Kick-off memo: sub-micro coreless servo

Our customer supplies ready-to-fly model aircraft and small robots to a large hobby manufacturer and meets it for price talks every year. Returns are counted there. The customer therefore wants a very small position servo with a coreless motor that its own service bench can repair. We plan for 200,000 a year.

**What it must do**
- Turn 90° either way from centre, on standard pulses: 1.5 ms is centre, 90° per millisecond, 50 Hz.
- On 6 V: 83 mN·m at stall, 857°/s, and no more than 3.3 W drawn at stall. It must also run on 4.8 V.
- Hold 0.28 kg on a 10 mm horn for long periods.
- Take the 45 N push of a thumb fitting the horn, with the servo standing on a bench.

**What it must fit**
- The customer's tray has a 20.4 × 8.6 mm cut-out and two 1.7 mm screws 24.2 mm apart. There is 16 mm of room below the mounting face and 14 mm above it.
- The existing horns have a 20-tooth serration, 3.8 mm over the tips and 3 mm deep, and are kept by a 1.7 mm tapping screw.
- The receiver has three 0.64 mm square pins at 2.54 mm and takes a JR-type plug. The lead must reach at least 150 mm from the case.

**Mass**
- 4.1 g with the plug, without the lead's wire. Every gram counts in these airframes, and each one carries several servos.

**Service and marking**
- Models crash and gears strip. The bench must be able to see the gears before it opens the servo, and to change them with a screwdriver, without soldering.
- Each broad side carries a printed field of at least 12 × 7 mm.

The servo is used dry, so no sealing is asked for.

Processes and suppliers are open. Please come back with a layout, the gear and motor sums, and a plain list of anything that misses these figures.

---

**How much gearing the motor needs**

The 3.3 W limit at 6 V sets the winding: 6² / 3.3 = 10.9 ohm at least. A 6 × 10 mm coreless motor of 11 ohm and 6,800 rpm/V suits. It gives 1.4 mN·m per ampere, so 0.77 mN·m at its 0.55 A stall, and turns at 40,800 rpm unloaded.

I allow 90% for each mesh. With five meshes that leaves 59%, so 83 mN·m needs at least 83 / (0.77 × 0.59) = 183 : 1. Speed sets the other end: 857°/s is 143 rpm, and 40,800 / 143 = 285 : 1 at most. I choose 221 : 1. Less the bridge, lead and idle losses, I expect about 92 mN·m and 1,020°/s on 6 V.

Could four stages do it? At equal steps each would be about 3.9 : 1. On the 4.3 mm centres that so narrow a case allows, the last pinion would have a pitch radius of 4.3 / 4.9 = 0.88 mm. Its root would leave under 0.3 mm round a 0.8 mm pin, where the load is highest. With five stages I can put the large steps first, where torque is small: 3.3, 4.0, 2.91, 2.4 and 2.4.

**Ten millimetres of motor, upright**

A motor lying along the case would fit the depth, but one stage would then have to turn the corner with a face gear, whose mesh depth depends on how the case was moulded. Upright, the can takes the same height as the potentiometer and board beside it, and every gear is a plain spur. So all shafts stand in the middle plane: motor, small pin, main pin and output. The potentiometer sits under the output and its shaft keys into the output gear, so it reads the horn's angle directly. The third gear idles on that same shaft.

The wheels pass over each other in layers, at least 0.2 mm apart. The first gear hangs pinion down, and the second wheel lies in a 0.9 mm well in the deck. That leaves more height for the slow stages; the last mesh gets 3.35 mm of face.

At stall that mesh carries 83 / 3.03 = 27 N. With a form factor near 0.6, the output tooth sees 27 / (3.35 × 0.25 × 0.6) = 54 MPa, against 65 at yield for acetal. But play and pin bending open the last meshes: with every bore at its loose limit I estimate 72 MPa in the output teeth, so that gear is PA6-GF30, good for about 110 MPa when moist. The third and fourth gears reach 66 to 79 MPa, too much for acetal. The fourth is PA6-GF30 as well. The third gear's pinion comes to an estimated 110 MPa at the loose limit, so that gear is PA6-GF50, good for about 150 MPa when moist. The first gear is PA6 and the second acetal. Brass would end the strength problem, but it is six times as dense: about 0.4 g of gears would become 2.5 g.

The output runs in the cover's roof, a 4.0 mm journal in a 4.06 mm bore. A 4 × 7 × 2 mm ball bearing would need nearly twice the roof's 1.05 mm of height and add roughly a quarter of a gram. The pins are hardened 420 stainless, 0.7 and 0.8 mm across.

**A case that keeps five meshes true**

A shell split lengthwise would cut through every bearing and pin seat. I stack three mouldings instead: a bottom cover, a middle case whose deck holds motor, potentiometer and pins, and a top cover with the mounting ears. Clear tinted ABS shows the gears and bears tapping screws.

At this volume case and gears are injection moulded. That asks for draft, about half a degree on most faces, and for walls that fill. I keep most of them at 1.0 to 1.2 mm, with about 0.9 mm on the turret and less in short spots beside wheels, motor, rebates and screws. The gears come from three-plate moulds, each gated in a shallow well or, on the motor pinion, at its free end.

The gear pins themselves set the top cover. The main pin's seat is round with 0.02 mm of play. The small pin's is a slot with 0.1 mm more each way along the line of the pins, so the two mouldings' centre distances need not agree exactly. Two 0.7 mm pegs stand loosely in 0.9 mm holes and only keep a knock from shifting the cover further.

A thumb on the spline pushes the output gear onto the third gear, and that onto a boss on the deck. The boss has about 4 mm² of bearing area, so it sees 45 / 4 = 11 MPa. The socket in the output gear is 0.3 mm deeper than the potentiometer shaft reaches, so the push does not bear on the shaft's end.

A lug on the output gear meets a rib in the turret at 95° either way. The controller uses 90°, and the 210° track outlasts both.

**Electronics and lead**

The board is 10.9 × 7 × 0.8 mm FR4, soldered to the potentiometer's legs. The three 0.8 mm cores leave through a slot at the foot of the end wall, where a tongue of the middle case squeezes them to 0.6 mm. Motor, potentiometer, plug with contacts and screws are bought.

Holding 28 mN·m takes 28 / 221 = 0.13 mN·m at the motor, or 0.09 A before friction helps. After three seconds of standing, the controller falls back to a holding duty to keep the winding cool.

**Assembly, and a gear change on the bench**

Press the pins into the deck and the pinion onto the motor. Glue motor and potentiometer in from below. Solder the lead and motor wires to the board beside the case, then set the board on the legs and solder those. Stack the second, first, third, fourth and output gears with silicone grease, and lower the top cover. The bottom cover and four 1 × 16 mm screws from below close it, and the labels go on last.

For a gear change the four screws come out and the top cover lifts off. Every gear except the motor pinion then lifts off, and no joint is unsoldered. The flat on the potentiometer shaft puts the output gear back at the same angle.

**Against the memo**

- Stall torque, 83 mN·m: to be tested. The motor has about 10% in hand. At the loose limit the output teeth see 72 of the 110 MPa that they bear, and the third gear's pinion 110 of 150. The wear of these two gears, also in the ABS bore, is to be tested, and so is whether the journal, with as little as 0.01 mm of play at the tight limit, still turns there once the nylon has swollen. Growth of 0.25% would use that play up, so the bore's lower limit must rise first. The acetal second gear sees up to 55 of its 65 MPa as drawn. A rise like the output's, 72 / 54, would make that 73, so it needs a stronger resin or tighter bores. The first and fourth gears are still to be worked out at the loose limit.
- Speed, 857°/s: met by the sum, about 1,020°/s unloaded on 6 V. On 4.8 V it is about 810°/s and 73 mN·m.
- Power at stall: not yet shown for every motor. The nominal 11 ohm takes 6² / 11 = 3.27 W. The margin is thin, so a winding of at least 10.9 ohm has to be agreed with the motor's supplier.
- Long hold: not shown. At the loose limit the output teeth see 72 / 3 = 24 MPa and the third gear's pinion 110 / 3 = 37. What each gear bears for long, with creep, has to be worked out. Motor heating is to be tested.
- Travel: met, with stops at 95°. Pulses: to be tested, with the controller's program.
- Thumb push: to be tested. On its screw heads, the 1 mm floor under the lead slot sees an estimated 17 MPa of the 40 or so at which ABS yields, sound for a push but not as a standing load. The deck's bending under the boss is yet to be calculated.
- Tray: met, if the servo is tilted in with its lead end first. The body is 20.0 × 8.2 mm, 8.4 over the labels, with 1.8 mm ear holes at 24.2 mm. It reaches 13.7 mm below the mounting face, screw heads included, and 12.6 mm above.
- Horn: the serration and screw fit; clearance is to be tested. The spline stands 3.3 mm above the turret, so a horn 3 mm deep, pushed right down, keeps a gap of 3.3 - 3.0 = 0.3 mm over it; a spline of 3.0 mm would leave none. Whether the horn's top and screw head fit in the 14 - 12.6 = 1.4 mm left above the spline is to be checked.
- Plug: met, JR-type with three sockets at 2.54 mm for 0.64 mm pins. The lead is about 170 mm from case to plug, against 150: met.
- Gears visible through the clear cover, printed field 13.4 × 8.2 mm against 12 × 7: met.
- Gears changeable with a screwdriver: met for five, missed for the motor pinion, which is pressed onto its shaft. To change that one, the bench needs a spare middle case, complete with motor, potentiometer, board and lead: will the customer accept its price?
- Mass, 4.1 g: missed. Motor 1.25, potentiometer 0.33, plug 0.41, screws and pins 0.5, case 1.6, gears 0.42 and bare board with labels 0.15 make about 4.7 g, before the board's chips. The excess is the price of case walls that fill reliably. Saving 0.6 g would take over a third of the case's plastic, so will the customer accept 4.7 g plus chips?

Two weak spots remain. There is no clutch, so a hard blow on the horn can still strip the last mesh; that is why gear changes are easy. And the plays add up to an estimated 3° of lost motion at the horn. The customer has still to say whether its models can live with that; if not, the bores need narrower bands.

Open points, none of them in the model that follows:
- The tests, checks and changes named above hold up its release.
- So do the winding's tolerance, and the customer's answers on mass, on lost motion and on the spare case.

design.py (build123d, millimetres) builds the pieces and their assembly, and ends with product, the parts list, where each made piece names the folder of its shop programs. Its other words: bodies: what moves as one, the first standing still; joins: how the copies of a body hold; joints: a tree, each at 0 in the pose drawn; stops: copies that meet at the end of a range; couples: gears, screws, belts and cables; cables: drawn only; order: each copy with the way it comes from, and how far; show: about six seconds of the product at work; yearly: how many are made in a year; spec: the ratings, loads, sizes and flows of such a product; drives: what moves each axis; tools: tool points with their payload; tolerances: datums, sizes and fits that matter, by piece. Part 1 of 2:

FILE: design.py
"""Sub-micro servo: a coreless motor, five spur stages and a potentiometer in a three-piece case."""
from collections import namedtuple
from math import acos, cos, degrees, pi, radians, sin, sqrt, tan

from build123d import *


# Case. Heights count from the underside of the bottom cover.
BODY_L, BODY_W, BODY_H = 20, 8.2, 17.3
LOWER_SEAM, UPPER_SEAM = 4.7, 12.9
CORNER_R, EDGE_R = 0.8, 0.2
WALL, END_WALL, FLOOR = 1.05, 1.2, 1.0
WELL_DEPTH, CEILING_R = 0.9, 0.15  # the deck is the floor of a well for the lowest gears
DRAFT, BOTTOM_DRAFT, HUB_DRAFT = 0.5, 1.0, 1.0
TURRET_D, TURRET_TOP = 8.6, 22.2
LOBE_D, LOBE_TOP = 5.0, 20.1
PIP_D, PIP_H = 2.2, 0.6
EAR_SPAN, EAR_W, EAR_T, EAR_ROOT_R = 27.8, 7.8, WALL, 0.4
EAR_HOLE_D, EAR_PITCH = 1.8, 24.2
LABEL_L, LABEL_H, LABEL_T, LABEL_R = 13.4, 8.2, 0.1, 0.2
LABEL_X, LABEL_Z = 0.5, 8.5

# Case screws: 1 x 16 pan-head tapping screws, with two diameters of full thread in the top cover. The servo stands on their heads.
SCREW_D, SCREW_L, SCREW_POINT = 1.0, 16, 0.8
HEAD_D, HEAD_H = 1.9, 0.83
SCREW_PITCH_X, SCREW_PITCH_Y = 18.1, 5.2
SCREW_HOLE_D, PILOT_D, PILOT_DEPTH = 1.05, 0.8, 3.6
POST_R, BOTTOM_POST_R, POST_ROOT_R = 1.1, 1.5, 0.3

# What locates the three mouldings on each other.
PEG_X, PEG_PITCH, PEG_POST_D = -1.5, 6.4, 1.1
PEG_D, PEG_H = 0.7, 0.8  # they enter last, when the spline and the pressed pins have led the cover down
PEG_PLAY = 0.2  # on the diameter: the gear pins set the top cover, and the pegs only keep a knock from shifting it further
SEAT_FLOAT = 0.1  # each way: the small pin's seat in the cover is a slot that points at the main pin's round one
LIP_X, LIP_L, LIP_T, LIP_H = -5.4, 3.0, 0.3, 0.5
SLOT_W, SLOT_L, SLOT_Z = 2.5, 1.8, FLOOR
SHUT_OFF_DRAFT, SHUT_OFF_LAND = 3, 1.0  # the slot's outer edges lean, since the mould's halves shut there, on a land beyond the wall
LEAD_GAP = 0.6  # under the tongue, which squeezes the cores by a quarter

# Seats and bores set the meshes: they need a precision mould, and are gauged to their bands. The other plays are 0.1 and more.
PIN_PRESS, PINION_PRESS, SEAT_PLAY, RUN_PLAY = 0.01, 0.04, 0.02, 0.03  # on the diameter
PINION_BORE_BAND = [-0.04, 0.02]  # gauged: the motor's torque passes by this press fit alone
PIN_SEAT_BAND = [0, 0.06]  # in the deck; never tighter than drawn, which is all that ABS bears
PIN_RIBS, PIN_RIB_D, PIN_RIB_H = 3, 0.3, 0.04  # crush ribs keep each pin tight and upright over that whole band
RUN_BAND, SEAT_BAND, MOTOR_SEAT_BAND = [-0.025, 0.035], [-0.02, 0.04], [-0.02, 0.06]
BEARING_BAND, JOURNAL_BAND = [-0.025, 0.05], [-0.045, 0.025]  # of the turret's bore and of the output in it
SIDE_PLAY, END_PLAY = 0.1, 0.1
LEAD_IN, FINE_LEAD_IN = 0.3, 0.15  # the fine one where the wall is too thin for more

# Gear train, in silicone grease. All shafts stand upright in the middle plane, under the turret, the two pips and the flat deck.
# Root stress at the peak torque, with one pair of teeth taking it all: 45 to 55 MPa in the acetal second gear (yield 65) and in the
# glass-filled output (110 when moist), 31 in nylon (45 when moist) and 66 to 79 in the third and fourth gear (150 and 110 when moist).
# With every bore at its loose limit the output sees 72 and the third gear 110. The motor's most on 6 V adds 10%; the lasting torque gives a third.
OUTPUT_X = 5.6
Stage = namedtuple("Stage", "module pressure_angle pinion_teeth wheel_teeth pinion_shift wheel_shift")
TO_FIRST = Stage(0.15, 20, 10, 33, 0.35, -0.35)
TO_SECOND = Stage(0.15, 20, 11, 44, 0.4, -0.4)
TO_THIRD = Stage(0.2, 20, 11, 32, 0.35, -0.35)
TO_FOURTH = Stage(0.25, 25, 10, 24, 0.2, 0)
TO_OUTPUT = Stage(0.25, 25, 10, 24, 0.15, 0.05)  # the shifts spread the last two to the centres of the stage before
BACKLASH, ROOT_CLEARANCE = 0.025, 0.04
ROOT_ROUND = 0.4  # in modules
MAIN_PIN_X = OUTPUT_X - TO_THIRD.module * (TO_THIRD.pinion_teeth + TO_THIRD.wheel_teeth) / 2
SMALL_PIN_X = MAIN_PIN_X - TO_SECOND.module * (TO_SECOND.pinion_teeth + TO_SECOND.wheel_teeth) / 2
MOTOR_X = SMALL_PIN_X - TO_FIRST.module * (TO_FIRST.pinion_teeth + TO_FIRST.wheel_teeth) / 2
CHAMBER_D, FOURTH_ROOM_D, LOBE_ROOM_D = 6.9, 6.7, 3.3  # round the large wheels and the last pinion
WELL_D, WELL_W, WELL_END_D, OUTPUT_BOSS_D, SLEEVE_D = 7.0, 4.4, 5.2, 3.0, 3.4

# The gear stack. Each of the three shafts has its own thrust boss on the deck, and one end play under the top cover.
FIRST_FACE, SECOND_FACE, THIRD_FACE, FOURTH_FACE = 0.6, 0.7, 0.8, 1.3
WHEEL_GAP, TIP_GAP, THRUST_H = 0.2, 0.15, 0.2  # the wheels stay apart at the end of their play and tilt
THRUST_HUB_D, THRUST_HUB_H = 1.8, 0.15  # the fourth gear stands with this on the second
DECK_Z = UPPER_SEAM - WELL_DEPTH
UNDER_DECK = DECK_Z - WALL
SECOND_Z = DECK_Z + THRUST_H
THIRD_Z = SECOND_Z + SECOND_FACE + WHEEL_GAP
FOURTH_Z = THIRD_Z + THIRD_FACE + WHEEL_GAP
OUTPUT_Z = FOURTH_Z + FOURTH_FACE + WHEEL_GAP
FIRST_Z = (SECOND_Z + SECOND_FACE + FOURTH_Z + FIRST_FACE) / 2  # its top: it hangs pinion down, its wheel midway between the second and the fourth
SMALL_PIN_D, SMALL_PIN_L, SMALL_PIN_Z = 0.7, 6, 11.3
MAIN_PIN_D, MAIN_PIN_L, MAIN_PIN_Z = 0.8, 9.5, 10.6
PIN_CHAMFER, PIN_BOSS_D, PIN_BOSS_Z = 0.1, 2.2, 10.1
GATE_WELL_D, GATE_WELL_DEPTH = 0.9, 0.2  # the torn gate's stub stays under the wheel's face
FIRST_GATE_R, GATE_R = 1.6, 2.0
GATE_ANGLE = 72  # in the glass-filled gears the melt then knits along the middle of a tooth, not across its root
OUTPUT_GATE_ANGLE = 180  # in the output gear it knits opposite, among the teeth that never mesh

# Output gear. The spline takes a 3.8 micro servo horn, kept by a 1.7 tapping screw.
SPLINE_D, SPLINE_ROOT_D, SPLINE_TOP, SPLINE_CHAMFER = 3.8, 3.5, 25.5, 0.2  # 3.3 above the turret: a horn 3 deep stays clear of it
SPLINE_TEETH = 20
HORN_HOLE_D, HORN_HOLE_DEPTH, HORN_HOLE_MOUTH = 1.4, 4.6, 0.2
JOURNAL_D, JOURNAL_PLAY, BEARING_EDGE, HUB_D = 4.0, 0.06, 0.1, 4.7
SHOULDER_Z = TURRET_TOP - WALL - END_PLAY
DRUM_D, DRUM_Z = 6.4, 19.3  # the smooth band over the teeth, which ties their ends together
DRUM_H = 0.5  # above this the band is open on the lobe's side, for the stop rib
TRAVEL, STOP_ANGLE = 95, 40  # each way to the stop rib, and the rib's width; the controller uses 90
LUG_ANGLE = 360 - 2 * TRAVEL - STOP_ANGLE

# Motor 0610 and its pinion
VOLTS, MOTOR_OHMS = 6, 11
MOTOR_D, MOTOR_L, MOTOR_SHAFT_D, MOTOR_SHAFT_L = 6, 10, 0.8, 1.5
CAN_T, CAN_FRONT_T, CAP_T, MOTOR_WALL = 0.25, 0.4, 0.8, 0.9
TUBE_D, MAGNET_D, MAGNET_L = 1.8, 4.0, 6.0
WINDING_ID, WINDING_OD, WINDING_L, COMMUTATOR_D = 4.3, 5.2, 7.0, 1.3
MOTOR_PINION_L, PINION_COLLAR_D, PINION_COLLAR_H, PINION_HOLE_D = 2.8, 2.4, 1.7, 3.2
MOTOR_Z = FLOOR + END_PLAY + MOTOR_L  # its front face
MOTOR_PINION_Z = MOTOR_Z + END_PLAY

# Potentiometer and its room
POT_W, POT_H, POT_TAIL, ROOM_X0 = 5.6, 2.8, 3.0, -3.1
KEY_PAD_T, KEY_PAD_H = 0.3, 2.0
POT_JOURNAL_D, WIPER_D, WIPER_T = 1.8, 4.2, 0.8
POT_SHAFT_D, POT_FLAT, POT_SHAFT_IN, POT_KEY_L = 0.8, 0.6, 3.0, 1.6  # this thin, the shaft leaves the third gear's pinion a sound rim
SOCKET_RELIEF = 0.3  # over the shaft's end and over its step, so that a push on the spline does not reach the wiper
KEY_RIB_D, KEY_RIB_PITCH, CRUSH = 0.3, 0.4, 0.05  # two crush ribs on the flat keep lost motion out of the feedback
POT_LEG_X, POT_LEG_PITCH, POT_LEG_W, POT_LEG_T, POT_LEG_PROUD, POT_SHOULDER_W = 3.0, 1.8, 0.5, 0.3, 0.5, 1.0

# Board, soldered to the potentiometer's legs, in a rebate on both sides of the lower seam
BOARD_X0, BOARD_X1, BOARD_W, BOARD_T, BOARD_CHAMFER = -2.8, 8.1, 7.0, 0.8, 1.5
BOARD_SINK, REBATE_H, BOARD_RIB_W, MOTOR_NOTCH_W = 0.35, 0.6, 0.4, 4.4
BOARD_Z = LOWER_SEAM + BOARD_SINK - BOARD_T
REBATE_W = BOARD_W + 2 * SIDE_PLAY
LEG_HOLE_D, WIRE_HOLE_D = 0.7, 0.5
MOTOR_PAD_X, MOTOR_PAD_PITCH, LEAD_PAD_X, LEAD_PAD_PITCH = -1.8, 1.2, 7.05, 1.2
SLACK_X, SLACK_R = 2.4, 1.7  # the motor's wires lie in a loop under the board

# Lead, and its JR-type plug: three sockets for 0.64 square pins at 2.54.
CORE_D, MOTOR_WIRE_D = 0.8, 0.45
PLUG_PITCH, PLUG_W, PLUG_H, PLUG_L, PLUG_KEY = 2.54, 8.1, 2.6, 15.4, 0.5
COLLAR_W, COLLAR_H, COLLAR_L = 8.4, 2.9, 5.4
CELL_W, PLUG_NOSE, MOUTH_W, ENTRY_W = 1.8, 1.0, 1.9, 0.9
WINDOW_W, WINDOW_L, WINDOW_Y = 1.3, 2.6, 4.6
CONTACT_W, CONTACT_T, SOCKET_L, CONTACT_L, CRIMP_L = 1.7, 0.2, 6.0, 12.0, 4.5
PLUG_AT, PLUG_TURN = (35.8, -26.6, 0), -2

# The red core's way from the slot to the plug, each point with the side on which the white core lies.
LEAD_WAY = [
    ((12.6, -1.6, 1.9), (0.8, 0.6, 0)), ((12.9, -4.6, 4.6), (1, 0, 0)), ((13.7, -6.6, 8.5), (1, -0.2, -0.2)),
    ((15.2, -6.6, 12), (0.9, -0.4, -0.4)), ((17.8, -4.8, 15), (0.7, -0.6, -0.4)), ((21.3, -1.2, 17), (0.7, -0.7, -0.3)),
    ((25.7, 2.2, 17.8), (0.6, -0.8, -0.1)), ((29.7, 4.9, 16.6), (0.7, -0.7, 0.3)), ((32.6, 5.8, 13.3), (0.8, -0.5, 0.3)),
    ((33.5, 5.2, 8.5), (0.9, -0.5, 0)), ((33.1, 4.1, 3.4), (0.8, -0.6, 0)), ((31.1, 1.7, 1.2), (0.7, -0.7, 0.1)),
    ((28.6, -0.4, 3), (0.7, -0.5, 0.5)), ((26.9, -0.9, 7.3), (0.9, -0.4, 0.2)), ((26.2, 0, 12), (0.9, -0.4, 0)),
    ((26.6, 3.6, 15.2), (0.9, -0.3, -0.2)), ((29.1, 7.8, 15), (0.8, -0.6, 0.2)), ((32.7, 10.5, 12.4), (0.7, -0.4, 0.6)),
    ((35.9, 12.3, 7.2), (0.9, -0.4, 0.2)), ((35.3, 9.4, 3.6), (0.8, -0.5, 0.4)), ((33.9, 1.2, 2.2), (0, -0.2, 1)),
    ((31.7, -4.9, 1.5), (-0.7, 0.2, 0.7)), ((30.2, -8.4, 4.2), (-1, 0.2, 0)), ((29.5, -8.9, 9), (-1, 0.2, 0)),
    ((31.1, -7.4, 14.3), (-0.9, 0.4, 0.2)), ((34.2, -3.9, 19), (-0.8, 0.5, 0.3)), ((37.3, -0.4, 20.8), (-0.7, 0.7, 0.1)),
    ((38.7, 1.4, 16.6), (-0.9, 0.4, 0)), ((38.3, 1.8, 10), (-0.9, 0.4, 0)), ((37.7, 0.9, 5), (-1, 0.3, 0)),
    ((36.6, -4, 2.7), (-1.2, 0.1, 0.1)),
]

ON_BASE = (Align.CENTER, Align.CENTER, Align.MIN)
FROM_TOP = (Align.CENTER, Align.CENTER, Align.MAX)


def polar(radius, angle):
    return radius * cos(radians(angle)), radius * sin(radians(angle))


def involute(stage, teeth, shift, turn):
    """The outline of a spur gear with rounded roots; a tooth points in the direction of turn."""
    module, pressure = stage.module, radians(stage.pressure_angle)
    pitch_r = module * teeth / 2
    base_r = pitch_r * cos(pressure)
    root_r, tip_r = pitch_r + module * (shift - 1) - ROOT_CLEARANCE, pitch_r + module * (shift + 1)
    foot_r = max(base_r, root_r + module * ROOT_ROUND)
    half_at_base = (pi / 2 + 2 * shift * tan(pressure) - BACKLASH / 2 / module) / teeth + tan(pressure) - pressure
    flank = [(r, degrees(half_at_base - tan(acos(base_r / r)) + acos(base_r / r))) for r in (foot_r, (foot_r + tip_r) / 2, tip_r)]
    foot, step = flank[0][1], 360 / teeth
    with BuildSketch() as outline:
        with BuildLine():
            for middle in (turn + k * step for k in range(teeth)):
                for side in (-1, 1):
                    ThreePointArc(*(polar(r, middle + side * half) for r, half in flank))
                ThreePointArc(*(polar(tip_r, middle + side * flank[-1][1]) for side in (-1, 0, 1)))
                ThreePointArc(polar(foot_r, middle + foot), polar(root_r, middle + step / 2), polar(foot_r, middle + step - foot))
        make_face()
    return outline.sketch


def pinion_outline(stage):
    """A tooth points along +x."""
    return involute(stage, stage.pinion_teeth, stage.pinion_shift, 0)


def wheel_outline(stage, gap=180):
    """A gap points in the direction of the driving pinion."""
    return involute(stage, stage.wheel_teeth, stage.wheel_shift, gap + 180 / stage.wheel_teeth)


def sector(inner_r, outer_r, start, end):
    with BuildSketch() as outline:
        with BuildLine():
            for r in (inner_r, outer_r):
                CenterArc((0, 0), r, start, end - start)
            for angle in (start, end):
                Line(polar(inner_r, angle), polar(outer_r, angle))
        make_face()
    return outline.sketch


def room_outline(post_r):
    """The inside of a case moulding: a rectangle less the four screw posts."""
    with BuildSketch() as outline:
        Rectangle(BODY_L - 2 * END_WALL, BODY_W - 2 * WALL)
        with GridLocations(SCREW_PITCH_X, SCREW_PITCH_Y, 2, 2):
            Circle(post_r, mode=Mode.SUBTRACT)
        fillet(outline.vertices(), POST_ROOT_R)
    return outline.sketch


def lobe_outline(width):
    with BuildSketch() as outline:
        with Locations(((MAIN_PIN_X + OUTPUT_X) / 2, 0)):
            SlotCenterToCenter(OUTPUT_X - MAIN_PIN_X, width)
    return outline.sketch


def board_outline(play):
    with BuildSketch() as outline:
        with Locations(((BOARD_X0 + BOARD_X1) / 2, 0)):
            Rectangle(BOARD_X1 - BOARD_X0 + 2 * play, BOARD_W + 2 * play)
        chamfer(outline.vertices().group_by(Axis.X)[-1], BOARD_CHAMFER)
    return outline.sketch


def drafted(outline, height):
    """A room: the outline raised from z = 0, its sides leaning in and rounded into the ceiling."""
    with BuildPart() as prism:
        extrude(outline, amount=height, dir=(0, 0, 1))
        draft(prism.faces().filter_by(Axis.Z, reverse=True), Plane.XY, DRAFT)
        fillet(prism.edges().group_by(Axis.Z)[-1], CEILING_R)
    return prism.part


def shaft_key(play):
    """The potentiometer shaft's end, with its flat."""
    with BuildSketch() as outline:
        Circle((POT_SHAFT_D + play) / 2)
        split(bisect_by=Plane.YZ.offset(POT_FLAT - POT_SHAFT_D / 2 + play / 2), keep=Keep.BOTTOM)
    return outline.sketch


def make_top_cover():
    """Gear cover with turret, lobe and mounting ears; z = 0 is the upper seam."""
    height, turret, lobe = BODY_H - UPPER_SEAM, TURRET_TOP - UPPER_SEAM, LOBE_TOP - UPPER_SEAM
    roof, lobe_roof, turret_roof = height - WALL, lobe - WALL, turret - WALL
    over_teeth = DRUM_Z + WHEEL_GAP - UPPER_SEAM
    chamber_r, bearing_r, lean = CHAMBER_D / 2, (JOURNAL_D + JOURNAL_PLAY) / 2, tan(radians(DRAFT))
    main_r, small_r = (MAIN_PIN_D + SEAT_PLAY) / 2, (SMALL_PIN_D + SEAT_PLAY) / 2
    with BuildPart() as cover:
        # The box, its foot blended into the ears
        Box(EAR_SPAN, 2 * BODY_W, EAR_T, align=ON_BASE)
        with BuildSketch() as plan:
            RectangleRounded(BODY_L, BODY_W, CORNER_R)
        box = extrude(amount=height, taper=DRAFT)
        fillet(cover.faces().filter_by(Plane.XY).sort_by(Axis.Z)[1].inner_wires()[0].edges(), EAR_ROOT_R)
        with BuildSketch():
            SlotOverall(EAR_SPAN - 2 * EDGE_R, EAR_W - 2 * EDGE_R)
        extrude(amount=height, mode=Mode.INTERSECT)
        add(box)
        fillet(cover.edges().group_by(Axis.Z)[-1], EDGE_R)

        # Lobe, turret and the pips over the pin seats
        with BuildSketch(Plane.XY.offset(height)):
            add(lobe_outline(LOBE_D))
        extrude(amount=lobe - height, taper=DRAFT)
        fillet(cover.edges().group_by(Axis.Z)[-1], EDGE_R)
        with Locations((OUTPUT_X, 0)):
            Cone(TURRET_D / 2 + turret * lean, TURRET_D / 2, turret, align=ON_BASE)
        fillet(cover.edges().group_by(Axis.Z)[-1], EDGE_R)
        for x, level in ((SMALL_PIN_X, height), (MAIN_PIN_X, lobe)):
            with BuildPart() as pip:
                with Locations((x, 0, level)):
                    Cylinder(PIP_D / 2, PIP_H, align=ON_BASE)
                fillet(pip.edges().group_by(Axis.Z)[-1], EDGE_R)

        # Mounting ears
        with BuildPart() as ears:
            with BuildSketch():
                SlotOverall(EAR_SPAN, EAR_W)
            extrude(amount=EAR_T)
            fillet(ears.edges().group_by(Axis.Z)[-1], EDGE_R)
        with GridLocations(EAR_PITCH, 0, 2, 1):
            Hole(EAR_HOLE_D / 2)

        # Gear room, scalloped round the wheels
        add(drafted(room_outline(POST_R), roof), mode=Mode.SUBTRACT)
        for x, r, depth in ((MAIN_PIN_X, WELL_D / 2, WHEEL_GAP), (MAIN_PIN_X, FOURTH_ROOM_D / 2, OUTPUT_Z - UPPER_SEAM), (OUTPUT_X, chamber_r, over_teeth)):
            with Locations((x, 0)):
                Cone(r, r - depth * lean, depth, align=ON_BASE, mode=Mode.SUBTRACT)
        with BuildSketch(Plane.XY.offset(roof)):
            add(lobe_outline(LOBE_ROOM_D))
        extrude(amount=lobe_roof - roof, taper=DRAFT, mode=Mode.SUBTRACT)

        # Room for the drum, and over it the lug's way, which ends on both sides of one stop rib
        with Locations((OUTPUT_X, 0, over_teeth)):
            Cylinder(DRUM_D / 2 + TIP_GAP, DRUM_H, align=ON_BASE, mode=Mode.SUBTRACT)
        with BuildSketch(Plane.XY.offset(over_teeth + DRUM_H)):
            with Locations((OUTPUT_X, 0)):
                Circle(DRUM_D / 2 + TIP_GAP)
                add(sector(HUB_D / 2 + TIP_GAP, chamber_r, 180 - STOP_ANGLE / 2, 180 + STOP_ANGLE / 2), mode=Mode.SUBTRACT)
        extrude(amount=turret_roof - over_teeth - DRUM_H, mode=Mode.SUBTRACT)

        # Side posts, with the pegs that enter the deck
        with Locations((PEG_X, 0)), GridLocations(0, PEG_PITCH, 1, 2):
            Cone(PEG_POST_D / 2, PEG_POST_D / 2 + roof * lean, roof, align=ON_BASE)
            Cylinder(PEG_D / 2, PEG_H, align=FROM_TOP)
        chamfer(cover.edges().group_by(Axis.Z)[0], FINE_LEAD_IN)

        # Half sleeve that keeps the first gear down, clear of the pin
        with BuildSketch(Plane.XY.offset(roof)):
            with Locations((SMALL_PIN_X, 0)):
                add(sector(SMALL_PIN_D / 2 + SEAT_FLOAT + LEAD_IN + SEAT_PLAY, SLEEVE_D / 2, 90, 270))
        extrude(amount=UPPER_SEAM + roof - FIRST_Z - END_PLAY, dir=(0, 0, -1))

        # Output bearing, pin seats and screw pilots, each with its lead-in underneath
        with Locations(Plane.XY.offset(turret_roof).reverse()), Locations((OUTPUT_X, 0)):
            CounterSinkHole(bearing_r, bearing_r + FINE_LEAD_IN, WALL, 90)
        with Locations((OUTPUT_X, 0, turret)):
            Cone(0, bearing_r + BEARING_EDGE, bearing_r + BEARING_EDGE, align=FROM_TOP, mode=Mode.SUBTRACT)
        with Locations(Plane.XY.offset(lobe_roof).reverse()), Locations((MAIN_PIN_X, 0)):
            CounterSinkHole(main_r, main_r + LEAD_IN, MAIN_PIN_Z + MAIN_PIN_L + END_PLAY - UPPER_SEAM - lobe_roof, 90)
        for r, depth, taper in ((small_r, SMALL_PIN_Z + SMALL_PIN_L + END_PLAY - UPPER_SEAM - roof, 0), (small_r + LEAD_IN, LEAD_IN, 45)):
            with BuildSketch(Plane.XY.offset(roof)):
                with Locations((SMALL_PIN_X, 0)):
                    SlotCenterToCenter(2 * SEAT_FLOAT, 2 * r)
            extrude(amount=depth, taper=taper, mode=Mode.SUBTRACT)
        with Locations(Plane.XY.reverse()), GridLocations(SCREW_PITCH_X, SCREW_PITCH_Y, 2, 2):
            CounterSinkHole(PILOT_D / 2, PILOT_D / 2 + LEAD_IN, PILOT_DEPTH, 90)
    return cover.part


def make_middle_case():
    """Carries motor, potentiometer and gear pins; z = 0 is the lower seam."""
    height, deck, room, lean = UPPER_SEAM - LOWER_SEAM, DECK_Z - LOWER_SEAM, UNDER_DECK - LOWER_SEAM, tan(radians(DRAFT))
    seat_r, bearing_r = (MOTOR_D + SEAT_PLAY) / 2, (POT_SHAFT_D + RUN_PLAY) / 2
    bore = MOTOR_Z - LOWER_SEAM
    mouth_r = seat_r + bore * lean
    with BuildPart() as case:
        with BuildSketch():
            RectangleRounded(BODY_L, BODY_W, CORNER_R)
        extrude(amount=height, taper=DRAFT)

        # A room for potentiometer and board, the board's rebate, which runs out into the motor's bore, and that bore
        with BuildSketch(mode=Mode.PRIVATE) as inside:
            add(room_outline(POST_R))
            split(bisect_by=Plane.YZ.offset(ROOM_X0))
            with Locations((MOTOR_X, 0)):
                Circle(mouth_r + MOTOR_WALL, mode=Mode.SUBTRACT)
        add(drafted(inside.sketch, room), mode=Mode.SUBTRACT)
        with BuildSketch():
            add(board_outline(SIDE_PLAY))
            with Locations((BOARD_X0, 0)):
                Rectangle(MOTOR_D, MOTOR_NOTCH_W)
        extrude(amount=BOARD_SINK, mode=Mode.SUBTRACT)
        with Locations((MOTOR_X, 0)):
            Cone(mouth_r, seat_r, bore, align=ON_BASE, mode=Mode.SUBTRACT)
            Cone(mouth_r + FINE_LEAD_IN, mouth_r - FINE_LEAD_IN, 2 * FINE_LEAD_IN, align=ON_BASE, mode=Mode.SUBTRACT)

        # Two pads key the potentiometer by its flat sides
        with BuildSketch(Plane.XY.offset(room)):
            with Locations((OUTPUT_X - POT_TAIL / 2, (POT_W + SEAT_PLAY) / 2)):
                Rectangle(POT_TAIL, KEY_PAD_T, align=(Align.CENTER, Align.MIN))
            mirror(about=Plane.XZ)
        extrude(amount=KEY_PAD_H, dir=(0, 0, -1))

        # Lips locate the bottom cover
        with BuildSketch():
            with Locations((LIP_X, (REBATE_W - SIDE_PLAY) / 2)):
                Rectangle(LIP_L, LIP_T, align=(Align.CENTER, Align.MAX))
            mirror(about=Plane.XZ)
        extrude(amount=LIP_H, dir=(0, 0, -1))

        # The tongue closes the bottom cover's slot and grips the lead
        with BuildSketch():
            with Locations((BODY_L / 2 - END_WALL, 0)):
                Rectangle(END_WALL - SEAT_PLAY, SLOT_W - 2 * SIDE_PLAY, align=(Align.MIN, Align.CENTER))
        extrude(amount=SLOT_Z + LEAD_GAP - LOWER_SEAM, taper=DRAFT)
        fillet(case.edges().filter_by(Axis.Y).group_by(Axis.Z)[0], EDGE_R)

        # Gear well and thrust bosses; the second wheel's room trims the outer two. The high one takes the push of fitting a horn
        with BuildSketch(Plane.XY.offset(deck)):
            with Locations(((MOTOR_X + MAIN_PIN_X) / 2, 0)):
                SlotCenterToCenter(MAIN_PIN_X - MOTOR_X, WELL_W)
            with Locations((MOTOR_X, 0), (OUTPUT_X, 0)):
                Circle(WELL_END_D / 2)
        extrude(amount=WELL_DEPTH, mode=Mode.SUBTRACT)
        for x, d, gear_z in ((SMALL_PIN_X, PIN_BOSS_D, SECOND_Z), (OUTPUT_X, OUTPUT_BOSS_D, THIRD_Z)):
            with Locations((x, 0, deck)):
                Cylinder(d / 2, gear_z - DECK_Z, align=ON_BASE)
        with Locations((MAIN_PIN_X, 0, deck)):
            Cylinder(WELL_D / 2, height, align=ON_BASE, mode=Mode.SUBTRACT)
        with Locations((MAIN_PIN_X, 0, deck + THRUST_H)):
            Cylinder(PIN_BOSS_D / 2, SECOND_Z - PIN_BOSS_Z, align=FROM_TOP)

        # The output's lower bearing, the pins' press seats, and holes for pinion, pegs and screws
        with Locations(Plane.XY.offset(room).reverse()), Locations((OUTPUT_X, 0)):
            CounterSinkHole(bearing_r, bearing_r + LEAD_IN, THIRD_Z - UNDER_DECK, 90)
        for x, d, foot, lead_in in ((SMALL_PIN_X, SMALL_PIN_D, SMALL_PIN_Z, FINE_LEAD_IN), (MAIN_PIN_X, MAIN_PIN_D, MAIN_PIN_Z, LEAD_IN)):
            with Locations((x, 0, deck + THRUST_H)):
                CounterSinkHole((d - PIN_PRESS) / 2, (d - PIN_PRESS) / 2 + lead_in, SECOND_Z - foot, 90)
            with Locations((x, 0, foot - LOWER_SEAM)), PolarLocations((d - PIN_PRESS + PIN_RIB_D) / 2 - PIN_RIB_H, PIN_RIBS):
                Cylinder(PIN_RIB_D / 2, SECOND_Z - lead_in - foot, align=ON_BASE)
        with Locations((MOTOR_X, 0, deck)):
            Hole(PINION_HOLE_D / 2, WALL)
        with Locations((PEG_X, 0, height)), GridLocations(0, PEG_PITCH, 1, 2):
            CounterSinkHole((PEG_D + PEG_PLAY) / 2, (PEG_D + PEG_PLAY) / 2 + FINE_LEAD_IN, PEG_H + END_PLAY, 90)
        with GridLocations(SCREW_PITCH_X, SCREW_PITCH_Y, 2, 2):
            Cone(SCREW_HOLE_D / 2 + height * lean, SCREW_HOLE_D / 2, height, align=ON_BASE, mode=Mode.SUBTRACT)
    return case.part


def lead_slot():
    """The lead's way through the bottom cover's end wall. A square on its corner bevels the mouth, from nothing at the foot."""
    height = LOWER_SEAM - SLOT_Z
    foot_x, foot_w = BODY_L / 2 - height * tan(radians(BOTTOM_DRAFT)), SLOT_W - 2 * height * tan(radians(DRAFT))
    with BuildPart() as slot:
        with BuildSketch(Plane.XY.offset(SLOT_Z)):
            with Locations((BODY_L / 2, 0)):
                Rectangle(2 * SLOT_L, foot_w)
        extrude(amount=height, taper=-DRAFT)
        with BuildSketch(Plane.XY.offset(SLOT_Z)):
            with Locations((foot_x + SHUT_OFF_LAND, 0)):
                RegularPolygon(foot_w / 2 + SHUT_OFF_LAND, 4)
        extrude(amount=height, taper=-SHUT_OFF_DRAFT)
    return slot.part


def make_bottom_cover():
    """A tray for the board, with the lead's slot; z = 0 is its underside."""
    rim = Plane.XY.offset(LOWER_SEAM)
    clear_r = (MOTOR_D + SIDE_PLAY) / 2
    with BuildPart() as cover:
        with BuildSketch(rim):
            RectangleRounded(BODY_L, BODY_W, CORNER_R)
        extrude(amount=-LOWER_SEAM, taper=BOTTOM_DRAFT)
        fillet(cover.edges().group_by(Axis.Z)[0], EDGE_R)

        # Tray, rebates for board and lips, and a scallop for the motor
        with Locations(rim.reverse()):
            add(drafted(room_outline(BOTTOM_POST_R), LOWER_SEAM - FLOOR), mode=Mode.SUBTRACT)
        with BuildSketch(rim):
            add(board_outline(SIDE_PLAY))
            with Locations((LIP_X, 0)):
                Rectangle(LIP_L + 2 * SIDE_PLAY, REBATE_W)
        extrude(amount=-REBATE_H, mode=Mode.SUBTRACT)
        with Locations((MOTOR_X, 0, FLOOR)):
            Cone(clear_r, clear_r + (LOWER_SEAM - FLOOR) * tan(radians(DRAFT)), LOWER_SEAM - FLOOR, align=ON_BASE, mode=Mode.SUBTRACT)

        # Two crush ribs hold the board up, and by its legs the potentiometer
        with BuildSketch(rim.offset(-REBATE_H)):
            with Locations((POT_LEG_X, REBATE_W / 2)):
                Rectangle(BOARD_RIB_W, BOARD_RIB_W, align=(Align.CENTER, Align.MAX))
            mirror(about=Plane.XZ)
        extrude(amount=BOARD_Z + CRUSH - LOWER_SEAM + REBATE_H, dir=(0, 0, 1))

        add(lead_slot(), mode=Mode.SUBTRACT)
        with GridLocations(SCREW_PITCH_X, SCREW_PITCH_Y, 2, 2):
            Hole(SCREW_HOLE_D / 2)
    return cover.part


def gate_well(gate_r, angle=GATE_ANGLE):
    """The dimple round a wheel's pin gate."""
    with BuildPart() as well:
        with Locations(polar(gate_r, angle)):
            Cone(GATE_WELL_D / 2, GATE_WELL_D / 2 - GATE_WELL_DEPTH / 2, GATE_WELL_DEPTH, align=ON_BASE)
    return well.part


def compound_gear(wheel, face, pinion, height, shaft_d, gate_r=GATE_R, hanging=False, hub=0):
    """A wheel with a pinion on it, free on its shaft; z = 0 is the wheel's flat face. A hanging gear meets its shaft pinion first."""
    bore_r = (shaft_d + RUN_PLAY) / 2
    mouth, lead_in = (Plane.XY.offset(height), FINE_LEAD_IN) if hanging else (Plane.XY.offset(-hub).reverse(), LEAD_IN)
    with BuildPart() as gear:
        extrude(wheel, amount=face, dir=(0, 0, 1))
        extrude(pinion, amount=height, dir=(0, 0, 1))
        if hub:
            Cylinder(THRUST_HUB_D / 2, hub, align=FROM_TOP)
        with Locations(mouth):
            CounterSinkHole(bore_r, bore_r + lead_in, height + hub, 90)
        add(gate_well(gate_r), mode=Mode.SUBTRACT)
    return gear.part


def make_first_gear():
    return compound_gear(wheel_outline(TO_FIRST), FIRST_FACE, pinion_outline(TO_SECOND), FIRST_Z - SECOND_Z, SMALL_PIN_D, FIRST_GATE_R, hanging=True)


def make_second_gear():
    return compound_gear(wheel_outline(TO_SECOND), SECOND_FACE, pinion_outline(TO_THIRD), FOURTH_Z - THRUST_HUB_H - SECOND_Z, MAIN_PIN_D)


def make_third_gear():
    return compound_gear(wheel_outline(TO_THIRD), THIRD_FACE, pinion_outline(TO_FOURTH), OUTPUT_Z - THIRD_Z, POT_SHAFT_D)


def make_fourth_gear():
    height = LOBE_TOP - WALL - END_PLAY - FOURTH_Z
    return compound_gear(wheel_outline(TO_FOURTH, gap=0), FOURTH_FACE, pinion_outline(TO_OUTPUT), height, MAIN_PIN_D, hub=THRUST_HUB_H)


def make_output_gear():
    """Last wheel, drum, stop lug, journal and spline in one; z = 0 is the wheel's underside, which stands on the third gear."""
    face, shoulder, neck, top = (level - OUTPUT_Z for level in (DRUM_Z, SHOULDER_Z, TURRET_TOP, SPLINE_TOP))
    step, lean, band = 360 / SPLINE_TEETH, tan(radians(HUB_DRAFT)), shoulder - face
    socket_r = (POT_SHAFT_D + SEAT_PLAY) / 2
    with BuildPart() as gear:
        extrude(wheel_outline(TO_OUTPUT), amount=face, dir=(0, 0, 1))
        with Locations((0, 0, face)):
            Cone(DRUM_D / 2, DRUM_D / 2 - band * lean, band, align=ON_BASE)

        # What the stop rib's way leaves of the drum's upper part is the lug
        with BuildSketch(Plane.XY.offset(face + DRUM_H)):
            add(sector(JOURNAL_D / 2, CHAMBER_D / 2, LUG_ANGLE / 2, 360 - LUG_ANGLE / 2))
        extrude(amount=shoulder, dir=(0, 0, 1), mode=Mode.SUBTRACT)
        Cone(HUB_D / 2 + shoulder * lean, HUB_D / 2, shoulder, align=ON_BASE)
        Cylinder(JOURNAL_D / 2, neck, align=ON_BASE)
        chamfer(gear.edges().group_by(Axis.Z)[-1], BEARING_EDGE)

        # Serrated spline, with a lead-in for the horn
        with BuildPart():
            with BuildSketch(Plane.XY.offset(neck)):
                Polygon(*(polar(d / 2, (k + on) * step) for k in range(SPLINE_TEETH)
                          for d, on in ((SPLINE_ROOT_D, -0.42), (SPLINE_D, -0.12), (SPLINE_D, 0.12), (SPLINE_ROOT_D, 0.42))), align=None)
            extrude(amount=top - neck, taper=DRAFT)
            with Locations((0, 0, top)):
                Cone(SPLINE_D / 2 - SPLINE_CHAMFER + top, SPLINE_D / 2 - SPLINE_CHAMFER, top, align=FROM_TOP, mode=Mode.INTERSECT)
        with Locations((0, 0, top)):
            Cone(HORN_HOLE_D / 2 - HORN_HOLE_DEPTH * tan(radians(DRAFT)), HORN_HOLE_D / 2, HORN_HOLE_DEPTH, align=FROM_TOP, mode=Mode.SUBTRACT)
            Cone(0, HORN_HOLE_D / 2 + HORN_HOLE_MOUTH, HORN_HOLE_D / 2 + HORN_HOLE_MOUTH, align=FROM_TOP, mode=Mode.SUBTRACT)

        # Keyed socket for the potentiometer, and the well for the gate
        with Locations(Plane.XY.reverse()):
            CounterSinkHole(socket_r, socket_r + FINE_LEAD_IN, POT_SHAFT_IN - POT_KEY_L + SOCKET_RELIEF, 90)
        with BuildSketch():
            add(shaft_key(SEAT_PLAY))
            with Locations((POT_FLAT - POT_SHAFT_D / 2 - CRUSH + KEY_RIB_D / 2, 0)), GridLocations(0, KEY_RIB_PITCH, 1, 2):
                Circle(KEY_RIB_D / 2, mode=Mode.SUBTRACT)
        extrude(amount=POT_SHAFT_IN + SOCKET_RELIEF, mode=Mode.SUBTRACT)
        add(gate_well(GATE_R, OUTPUT_GATE_ANGLE), mode=Mode.SUBTRACT)
    return gear.part


def make_motor_pinion():
    """Pressed onto the motor's shaft down to the end of its bore, which lies wholly in the collar; the teeth stand on solid stock."""
    bore_r = (MOTOR_SHAFT_D - PINION_PRESS) / 2
    with BuildPart() as pinion:
        extrude(pinion_outline(TO_FIRST), amount=MOTOR_PINION_L, dir=(0, 0, 1))
        Cylinder(PINION_COLLAR_D / 2, PINION_COLLAR_H, align=ON_BASE)
        with Locations(Plane.XY.reverse()):
            CounterSinkHole(bore_r, bore_r + LEAD_IN, MOTOR_SHAFT_L - END_PLAY, 90)
    return pinion.part


def gear_pin(d, length):
    with BuildPart() as pin:
        Cylinder(d / 2, length, align=ON_BASE)
        chamfer(pin.edges().filter_by(GeomType.CIRCLE), PIN_CHAMFER)
    return pin.part


def make_small_pin():
    return gear_pin(SMALL_PIN_D, SMALL_PIN_L)


def make_main_pin():
    return gear_pin(MAIN_PIN_D, MAIN_PIN_L)


def make_control_board():
    """The bare board; its origin lies under the middle of the case."""
    with BuildPart() as board:
        extrude(board_outline(0), amount=BOARD_T, dir=(0, 0, 1))
        for x, pitch, count, d in ((MOTOR_PAD_X, MOTOR_PAD_PITCH, 2, WIRE_HOLE_D), (POT_LEG_X, POT_LEG_PITCH, 3, LEG_HOLE_D), (LEAD_PAD_X, LEAD_PAD_PITCH, 3, WIRE_HOLE_D)):
            with Locations((x, 0)), GridLocations(0, pitch, 1, count):
                Hole(d / 2)
    return board.part


def make_label():
    with BuildPart() as label:
        with BuildSketch():
            RectangleRounded(LABEL_L, LABEL_H, LABEL_R)
        extrude(amount=LABEL_T)
    return label.part


def make_motor_stator():
    """Bought: can, end cap, and the magnet on its bearing tube; z = 0 is the front face."""
    with BuildPart() as stator:
        Cylinder(MOTOR_D / 2, MOTOR_L, align=FROM_TOP)
        chamfer(stator.edges().filter_by(GeomType.CIRCLE), EDGE_R)
        with Locations((0, 0, -CAN_FRONT_T)):
            Cylinder(MOTOR_D / 2 - CAN_T, MOTOR_L - CAN_FRONT_T - CAP_T, align=FROM_TOP, mode=Mode.SUBTRACT)
            Cylinder(TUBE_D / 2, CAN_FRONT_T, align=FROM_TOP)
        with Locations((0, 0, -2 * CAN_FRONT_T)):
            Cylinder(MAGNET_D / 2, MAGNET_L, align=FROM_TOP)
        Hole((MOTOR_SHAFT_D + SEAT_PLAY) / 2, MOTOR_L - CAP_T / 2)
    return stator.part


def make_motor_rotor():
    """Bought: shaft, bell winding and commutator."""
    bell = -2 * CAN_FRONT_T - WINDING_L
    with BuildPart() as rotor:
        with Locations((0, 0, bell)):
            Cylinder(WINDING_OD / 2, WINDING_L, align=ON_BASE)
            Cylinder(COMMUTATOR_D / 2, MOTOR_L - CAP_T + bell - EDGE_R, align=FROM_TOP)
        with Locations((0, 0, bell + CAP_T)):
            Cylinder(WINDING_ID / 2, WINDING_L, align=ON_BASE, mode=Mode.SUBTRACT)
        with Locations((0, 0, MOTOR_SHAFT_L)):
            Cylinder(MOTOR_SHAFT_D / 2, MOTOR_SHAFT_L + MOTOR_L - CAP_T / 2 - END_PLAY, align=FROM_TOP)
    return rotor.part


def make_potentiometer_body():
    """Bought: body with two flat sides and three shouldered legs; z = 0 is the face that bears on the deck."""
    leg_l = UNDER_DECK - POT_H - BOARD_Z
    with BuildPart() as body:
        with BuildSketch():
            Circle(POT_W / 2)
            Rectangle(POT_TAIL, POT_W, align=(Align.MAX, Align.CENTER))
        extrude(amount=-POT_H)
        chamfer(body.edges().group_by(Axis.Z)[-1], LEAD_IN)
        with Locations((0, 0, -POT_H / 2)):
            Cylinder(WIPER_D / 2 + EDGE_R, WIPER_T + SIDE_PLAY, mode=Mode.SUBTRACT)
        Hole((POT_JOURNAL_D + RUN_PLAY) / 2)
        with Locations((POT_LEG_X - OUTPUT_X, 0, -POT_H)), GridLocations(0, POT_LEG_PITCH, 1, 3):
            Box(POT_LEG_T, POT_SHOULDER_W, leg_l - BOARD_T, align=FROM_TOP)
            Box(POT_LEG_T, POT_LEG_W, leg_l + POT_LEG_PROUD, align=FROM_TOP)
    return body.part


def make_potentiometer_shaft():
    """Bought: the wiper's carrier, and a shaft that runs in the deck, carries the third gear and has a flat for the output."""
    key_z = OUTPUT_Z + POT_SHAFT_IN - POT_KEY_L - UNDER_DECK
    with BuildPart() as shaft:
        with Locations((0, 0, -POT_H)):
            Cylinder(POT_JOURNAL_D / 2, POT_H - END_PLAY, align=ON_BASE)
            Cylinder(POT_SHAFT_D / 2, POT_H + key_z, align=ON_BASE)
        with Locations((0, 0, -POT_H / 2)):
            Cylinder(WIPER_D / 2, WIPER_T)
        with BuildSketch(Plane.XY.offset(key_z)):
            add(shaft_key(0))
        extrude(amount=POT_KEY_L)
        chamfer(shaft.edges().group_by(Axis.Z)[-1], FINE_LEAD_IN)
    return shaft.part


def make_case_screw():
    """Bought: cross-recessed pan head; the shank points to -z."""
    with BuildPart() as screw:
        Cylinder(HEAD_D / 2, HEAD_H, align=ON_BASE)
        fillet(screw.edges().group_by(Axis.Z)[-1], HEAD_H / 2)
        Cylinder(SCREW_D / 2, SCREW_L - SCREW_POINT, align=FROM_TOP)
        with Locations((0, 0, -SCREW_L)):
            Cone(SCREW_D / 10, SCREW_D / 2, SCREW_POINT, align=ON_BASE)
        with Locations((0, 0, HEAD_H)), PolarLocations(0, 2, angular_range=180):
            Box(SCREW_D, SCREW_D / 4, HEAD_H / 2, align=FROM_TOP, mode=Mode.SUBTRACT)
    return screw.part


def make_plug_housing():
    """Bought: JR-type socket housing; the square, funnelled mouths are at y = 0, the latch windows underneath."""
    with BuildPart() as housing:
        Box(PLUG_W, PLUG_L, PLUG_H, align=(Align.CENTER, Align.MIN, Align.MIN))
        chamfer(housing.edges().filter_by(Axis.Y).group_by(Axis.Z)[-1], PLUG_KEY)
        chamfer(housing.faces().sort_by(Axis.Y)[0].edges(), EDGE_R)
        with Locations((0, PLUG_L)):
            Box(COLLAR_W, COLLAR_L, COLLAR_H, align=(Align.CENTER, Align.MAX, Align.MIN))
        with Locations((0, PLUG_NOSE, PLUG_H / 2)), GridLocations(PLUG_PITCH, 0, 3, 1):
            Box(CELL_W, PLUG_L, CELL_W, align=(Align.CENTER, Align.MIN, Align.CENTER), mode=Mode.SUBTRACT)
        for width, depth, taper in ((MOUTH_W, (MOUTH_W - ENTRY_W) / 2, 45), (ENTRY_W, PLUG_NOSE, 0)):
            with BuildSketch(Plane.XZ):
                with Locations((0, PLUG_H / 2)), GridLocations(PLUG_PITCH, 0, 3, 1):
                    Rectangle(width, width)
            extrude(amount=-depth, taper=taper, mode=Mode.SUBTRACT)
        with Locations((0, WINDOW_Y)), GridLocations(PLUG_PITCH, 0, 3, 1):
            Box(WINDOW_W, WINDOW_L, PLUG_H / 2, align=ON_BASE, mode=Mode.SUBTRACT)
    return housing.part


def make_socket_contact():
    """Bought: box socket, latch and crimp barrel, along y from its mouth."""
    forward = (Align.CENTER, Align.MIN, Align.CENTER)
    with BuildPart() as contact:
        Box(CONTACT_W, SOCKET_L, CONTACT_W, align=forward)
        Box(CONTACT_W - 2 * CONTACT_T, SOCKET_L, CONTACT_W - 2 * CONTACT_T, align=forward, mode=Mode.SUBTRACT)
        with Locations((0, 0, (CONTACT_T - CONTACT_W) / 2)):
            Box(CORE_D, CONTACT_L, CONTACT_T, align=forward)
        with BuildSketch(Plane.XZ.offset(-CONTACT_L)):
            Circle((CONTACT_W - CONTACT_T) / 2)
            Circle(CORE_D / 2, mode=Mode.SUBTRACT)
        extrude(amount=CRIMP_L)
        latch_y = WINDOW_Y + WINDOW_L / 2 - PLUG_NOSE - END_PLAY
        with BuildSketch(Plane.YZ):
            Polygon((latch_y - WINDOW_L / 2, -CONTACT_W / 2), (latch_y, -CONTACT_W / 2 - 2 * CONTACT_T), (latch_y, -CONTACT_W / 2), align=None)
        extrude(amount=CORE_D / 2, both=True)
    return contact.part


def on_axis(x, height):
    """A point of the product in the middle plane, by its height above the case's underside."""
    return (x, 0, HEAD_H + height)


PLUG_PLACE = Location(PLUG_AT, (0, 0, PLUG_TURN))


def lead_core(side, colour):
    """One core from its pad to its contact: side -1 is ground, 0 supply, 1 signal."""
    way = [Vector(BODY_L / 2 - END_WALL / 2, side * CORE_D, HEAD_H + SLOT_Z + LEAD_GAP / 2)]
    way += [Vector(at) + Vector(across) * side * CORE_D for at, across in LEAD_WAY]
    way += [(PLUG_PLACE * Pos(-side * PLUG_PITCH, y, PLUG_H / 2)).position for y in (PLUG_L, PLUG_NOSE + CONTACT_L - CRIMP_L)]
    inward = (way[-1] - way[-2]).normalized()
    heading = [Vector(1, 0, 0), *(((b - a).normalized() + (c - b).normalized()).normalized() for a, b, c in zip(way, way[1:-2], way[2:])), inward, inward]
    pad = ["frame", [LEAD_PAD_X, side * LEAD_PAD_PITCH, HEAD_H + BOARD_Z], [0, 0, -1]]
    return {"d": CORE_D, "finish": f"{colour} plastic", "through": [pad, *(["frame", list(p), list(h)] for p, h in zip(way, heading))]}


def motor_wire(side, colour):
    """From the motor's end cap round a flat loop and up to its pad: slack enough to solder it with the board held beside the case."""
    r, z = SLACK_R + side * MOTOR_WIRE_D / 2, HEAD_H + MOTOR_Z - MOTOR_L + CAP_T / 2
    way = [
        ([MOTOR_X + sqrt((MOTOR_D / 2) ** 2 - r**2), -r, z], [1, 0, 0]),
        ([SLACK_X, -r, z], [1, 0, 0]), ([SLACK_X + r, 0, z], [0, 1, 0]), ([SLACK_X, r, z], [-1, 0, 0]),
        ([MOTOR_PAD_X + SLACK_R, side * MOTOR_PAD_PITCH / 2 + SLACK_R / 2, z], [-1, -0.5, 0]),
        ([MOTOR_PAD_X, side * MOTOR_PAD_PITCH / 2, HEAD_H + BOARD_Z], [0, 0, 1])]
    return {"d": MOTOR_WIRE_D, "finish": f"{colour} plastic", "through": [["frame", at, heading] for at, heading in way]}

if __name__ == "__main__":
    label, screw, contact = make_label(), make_case_screw(), make_socket_contact()
    label_y = BODY_W / 2 - (LABEL_Z - LOWER_SEAM) * tan(radians(DRAFT))
    assembly = Compound(children=[
        Location(on_axis(0, LOWER_SEAM)) * make_middle_case(),  # Middle case-1
        Location(on_axis(0, UPPER_SEAM)) * make_top_cover(),  # Top cover-1
        Location(on_axis(0, 0)) * make_bottom_cover(),  # Bottom cover-1
        Location(on_axis(MOTOR_X, MOTOR_Z)) * make_motor_stator(),  # Motor stator-1
        Location(on_axis(MOTOR_X, MOTOR_Z)) * make_motor_rotor(),  # Motor rotor-1
        Location(on_axis(MOTOR_X, MOTOR_PINION_Z)) * make_motor_pinion(),  # Motor pinion-1
        Location(on_axis(OUTPUT_X, UNDER_DECK)) * make_potentiometer_body(),  # Potentiometer body-1
        Location(on_axis(OUTPUT_X, UNDER_DECK)) * make_potentiometer_shaft(),  # Potentiometer shaft-1
        Location(on_axis(0, BOARD_Z)) * make_control_board(),  # Control board-1
        Location(on_axis(SMALL_PIN_X, SMALL_PIN_Z)) * make_small_pin(),  # Small pin-1
        Location(on_axis(MAIN_PIN_X, MAIN_PIN_Z)) * make_main_pin(),  # Main pin-1
        Location(on_axis(SMALL_PIN_X, FIRST_Z), (180, 0, 0)) * make_first_gear(),  # First gear-1
        Location(on_axis(MAIN_PIN_X, SECOND_Z)) * make_second_gear(),  # Second gear-1
        Location(on_axis(OUTPUT_X, THIRD_Z)) * make_third_gear(),  # Third gear-1
        Location(on_axis(MAIN_PIN_X, FOURTH_Z)) * make_fourth_gear(),  # Fourth gear-1
        Location(on_axis(OUTPUT_X, OUTPUT_Z)) * make_output_gear(),  # Output gear-1
        *[place * Location(on_axis(0, 0), (180, 0, 0)) * screw for place in GridLocations(SCREW_PITCH_X, SCREW_PITCH_Y, 2, 2)],  # Case screw
        *[Location((LABEL_X, side * label_y, HEAD_H + LABEL_Z), (side * (DRAFT - 90), 0, 0)) * label for side in (-1, 1)],  # Label
        PLUG_PLACE * make_plug_housing(),  # Plug housing-1
        *[PLUG_PLACE * Location((side * PLUG_PITCH, PLUG_NOSE, PLUG_H / 2)) * contact for side in (-1, 0, 1)],  # Socket contact
    ])

UP, DOWN = [0, 0, 1], [0, 0, -1]
CASE_RESIN = "ABS"  # a clear, tinted grade
CASE_FINISH = "#3c4a66 clear plastic"
MOTOR = f"coreless DC motor 0610, {VOLTS} V, {MOTOR_OHMS} ohm, 6800 rpm/V, with two leads"
POTENTIOMETER = f"servo potentiometer 5 kohm, 210 deg, with three legs and a hardened {POT_SHAFT_D} mm shaft"
PLUG = "JR-type plug of the servo lead, DC supply and signal, 3 crimp sockets at 2.54, 3 A"
STALL_TORQUE = 0.083  # N m on 6 V

product = {
    "name": "Sub-micro coreless servo",
    "yearly": 200000,
    "pieces": {
        "Top cover": {"folder": "top_cover", "material": CASE_RESIN, "finish": CASE_FINISH},
        "Middle case": {"folder": "middle_case", "material": CASE_RESIN, "finish": CASE_FINISH},
        "Bottom cover": {"folder": "bottom_cover", "material": CASE_RESIN, "finish": CASE_FINISH},
        "Motor pinion": {"folder": "motor_pinion", "material": "acetal (POM)", "finish": "white plastic"},
        "First gear": {"folder": "first_gear", "material": "PA6", "finish": "white plastic"},
        "Second gear": {"folder": "second_gear", "material": "acetal (POM)", "finish": "white plastic"},
        "Third gear": {"folder": "third_gear", "material": "PA6-GF50", "finish": "white plastic"},
        "Fourth gear": {"folder": "fourth_gear", "material": "PA6-GF30", "finish": "white plastic"},
        "Output gear": {"folder": "output_gear", "material": "PA6-GF30", "finish": "white plastic"},
        "Small pin": {"folder": "small_pin", "material": "stainless steel 420", "finish": "stainless steel"},
        "Main pin": {"folder": "main_pin", "material": "stainless steel 420", "finish": "stainless steel"},
        "Control board": {"folder": "control_board", "material": "FR4", "finish": "green plastic"},
        "Label": {"folder": "label", "material": "PET", "finish": "#e0b012 plastic"},
        "Motor stator": {"bought": MOTOR, "material": "steel", "finish": "nickel steel", "grams": 1.05},
        "Motor rotor": {"bought": MOTOR, "material": "copper", "finish": "copper", "grams": 0.2},
        "Potentiometer body": {"bought": POTENTIOMETER, "material": "PBT-GF30", "finish": "black plastic", "grams": 0.2},
        "Potentiometer shaft": {"bought": POTENTIOMETER, "material": "stainless steel 420", "finish": "stainless steel", "grams": 0.13},
        "Case screw": {"bought": f"TAPPING {SCREW_D:g}x{SCREW_L}"},
        "Plug housing": {"bought": PLUG, "material": "PA6", "finish": "black plastic", "grams": 0.2},
        "Socket contact": {"bought": PLUG, "material": "phosphor bronze", "finish": "brass", "grams": 0.07},
    },
    "bodies": {
        "frame": ["Middle case-1"],
        "output": ["Output gear-1", "Potentiometer shaft-1"],
        "fourth gear": ["Fourth gear-1"],
        "third gear": ["Third gear-1"],
        "second gear": ["Second gear-1"],
        "first gear": ["First gear-1"],
        "rotor": ["Motor rotor-1", "Motor pinion-1"],
    },
    "joins": [
        ["Motor pinion-1", "Motor rotor-1", "press"],
        ["Small pin-1", "Middle case-1", "press"],
        ["Main pin-1", "Middle case-1", "press"],
        ["Motor stator-1", "Middle case-1", "glue"],
        ["Potentiometer body-1", "Middle case-1", "glue"],
        ["Potentiometer body-1", "Control board-1", "solder"],
        ["Label-1", "Middle case-1", "glue"],
        ["Label-2", "Middle case-1", "glue"],
    ],
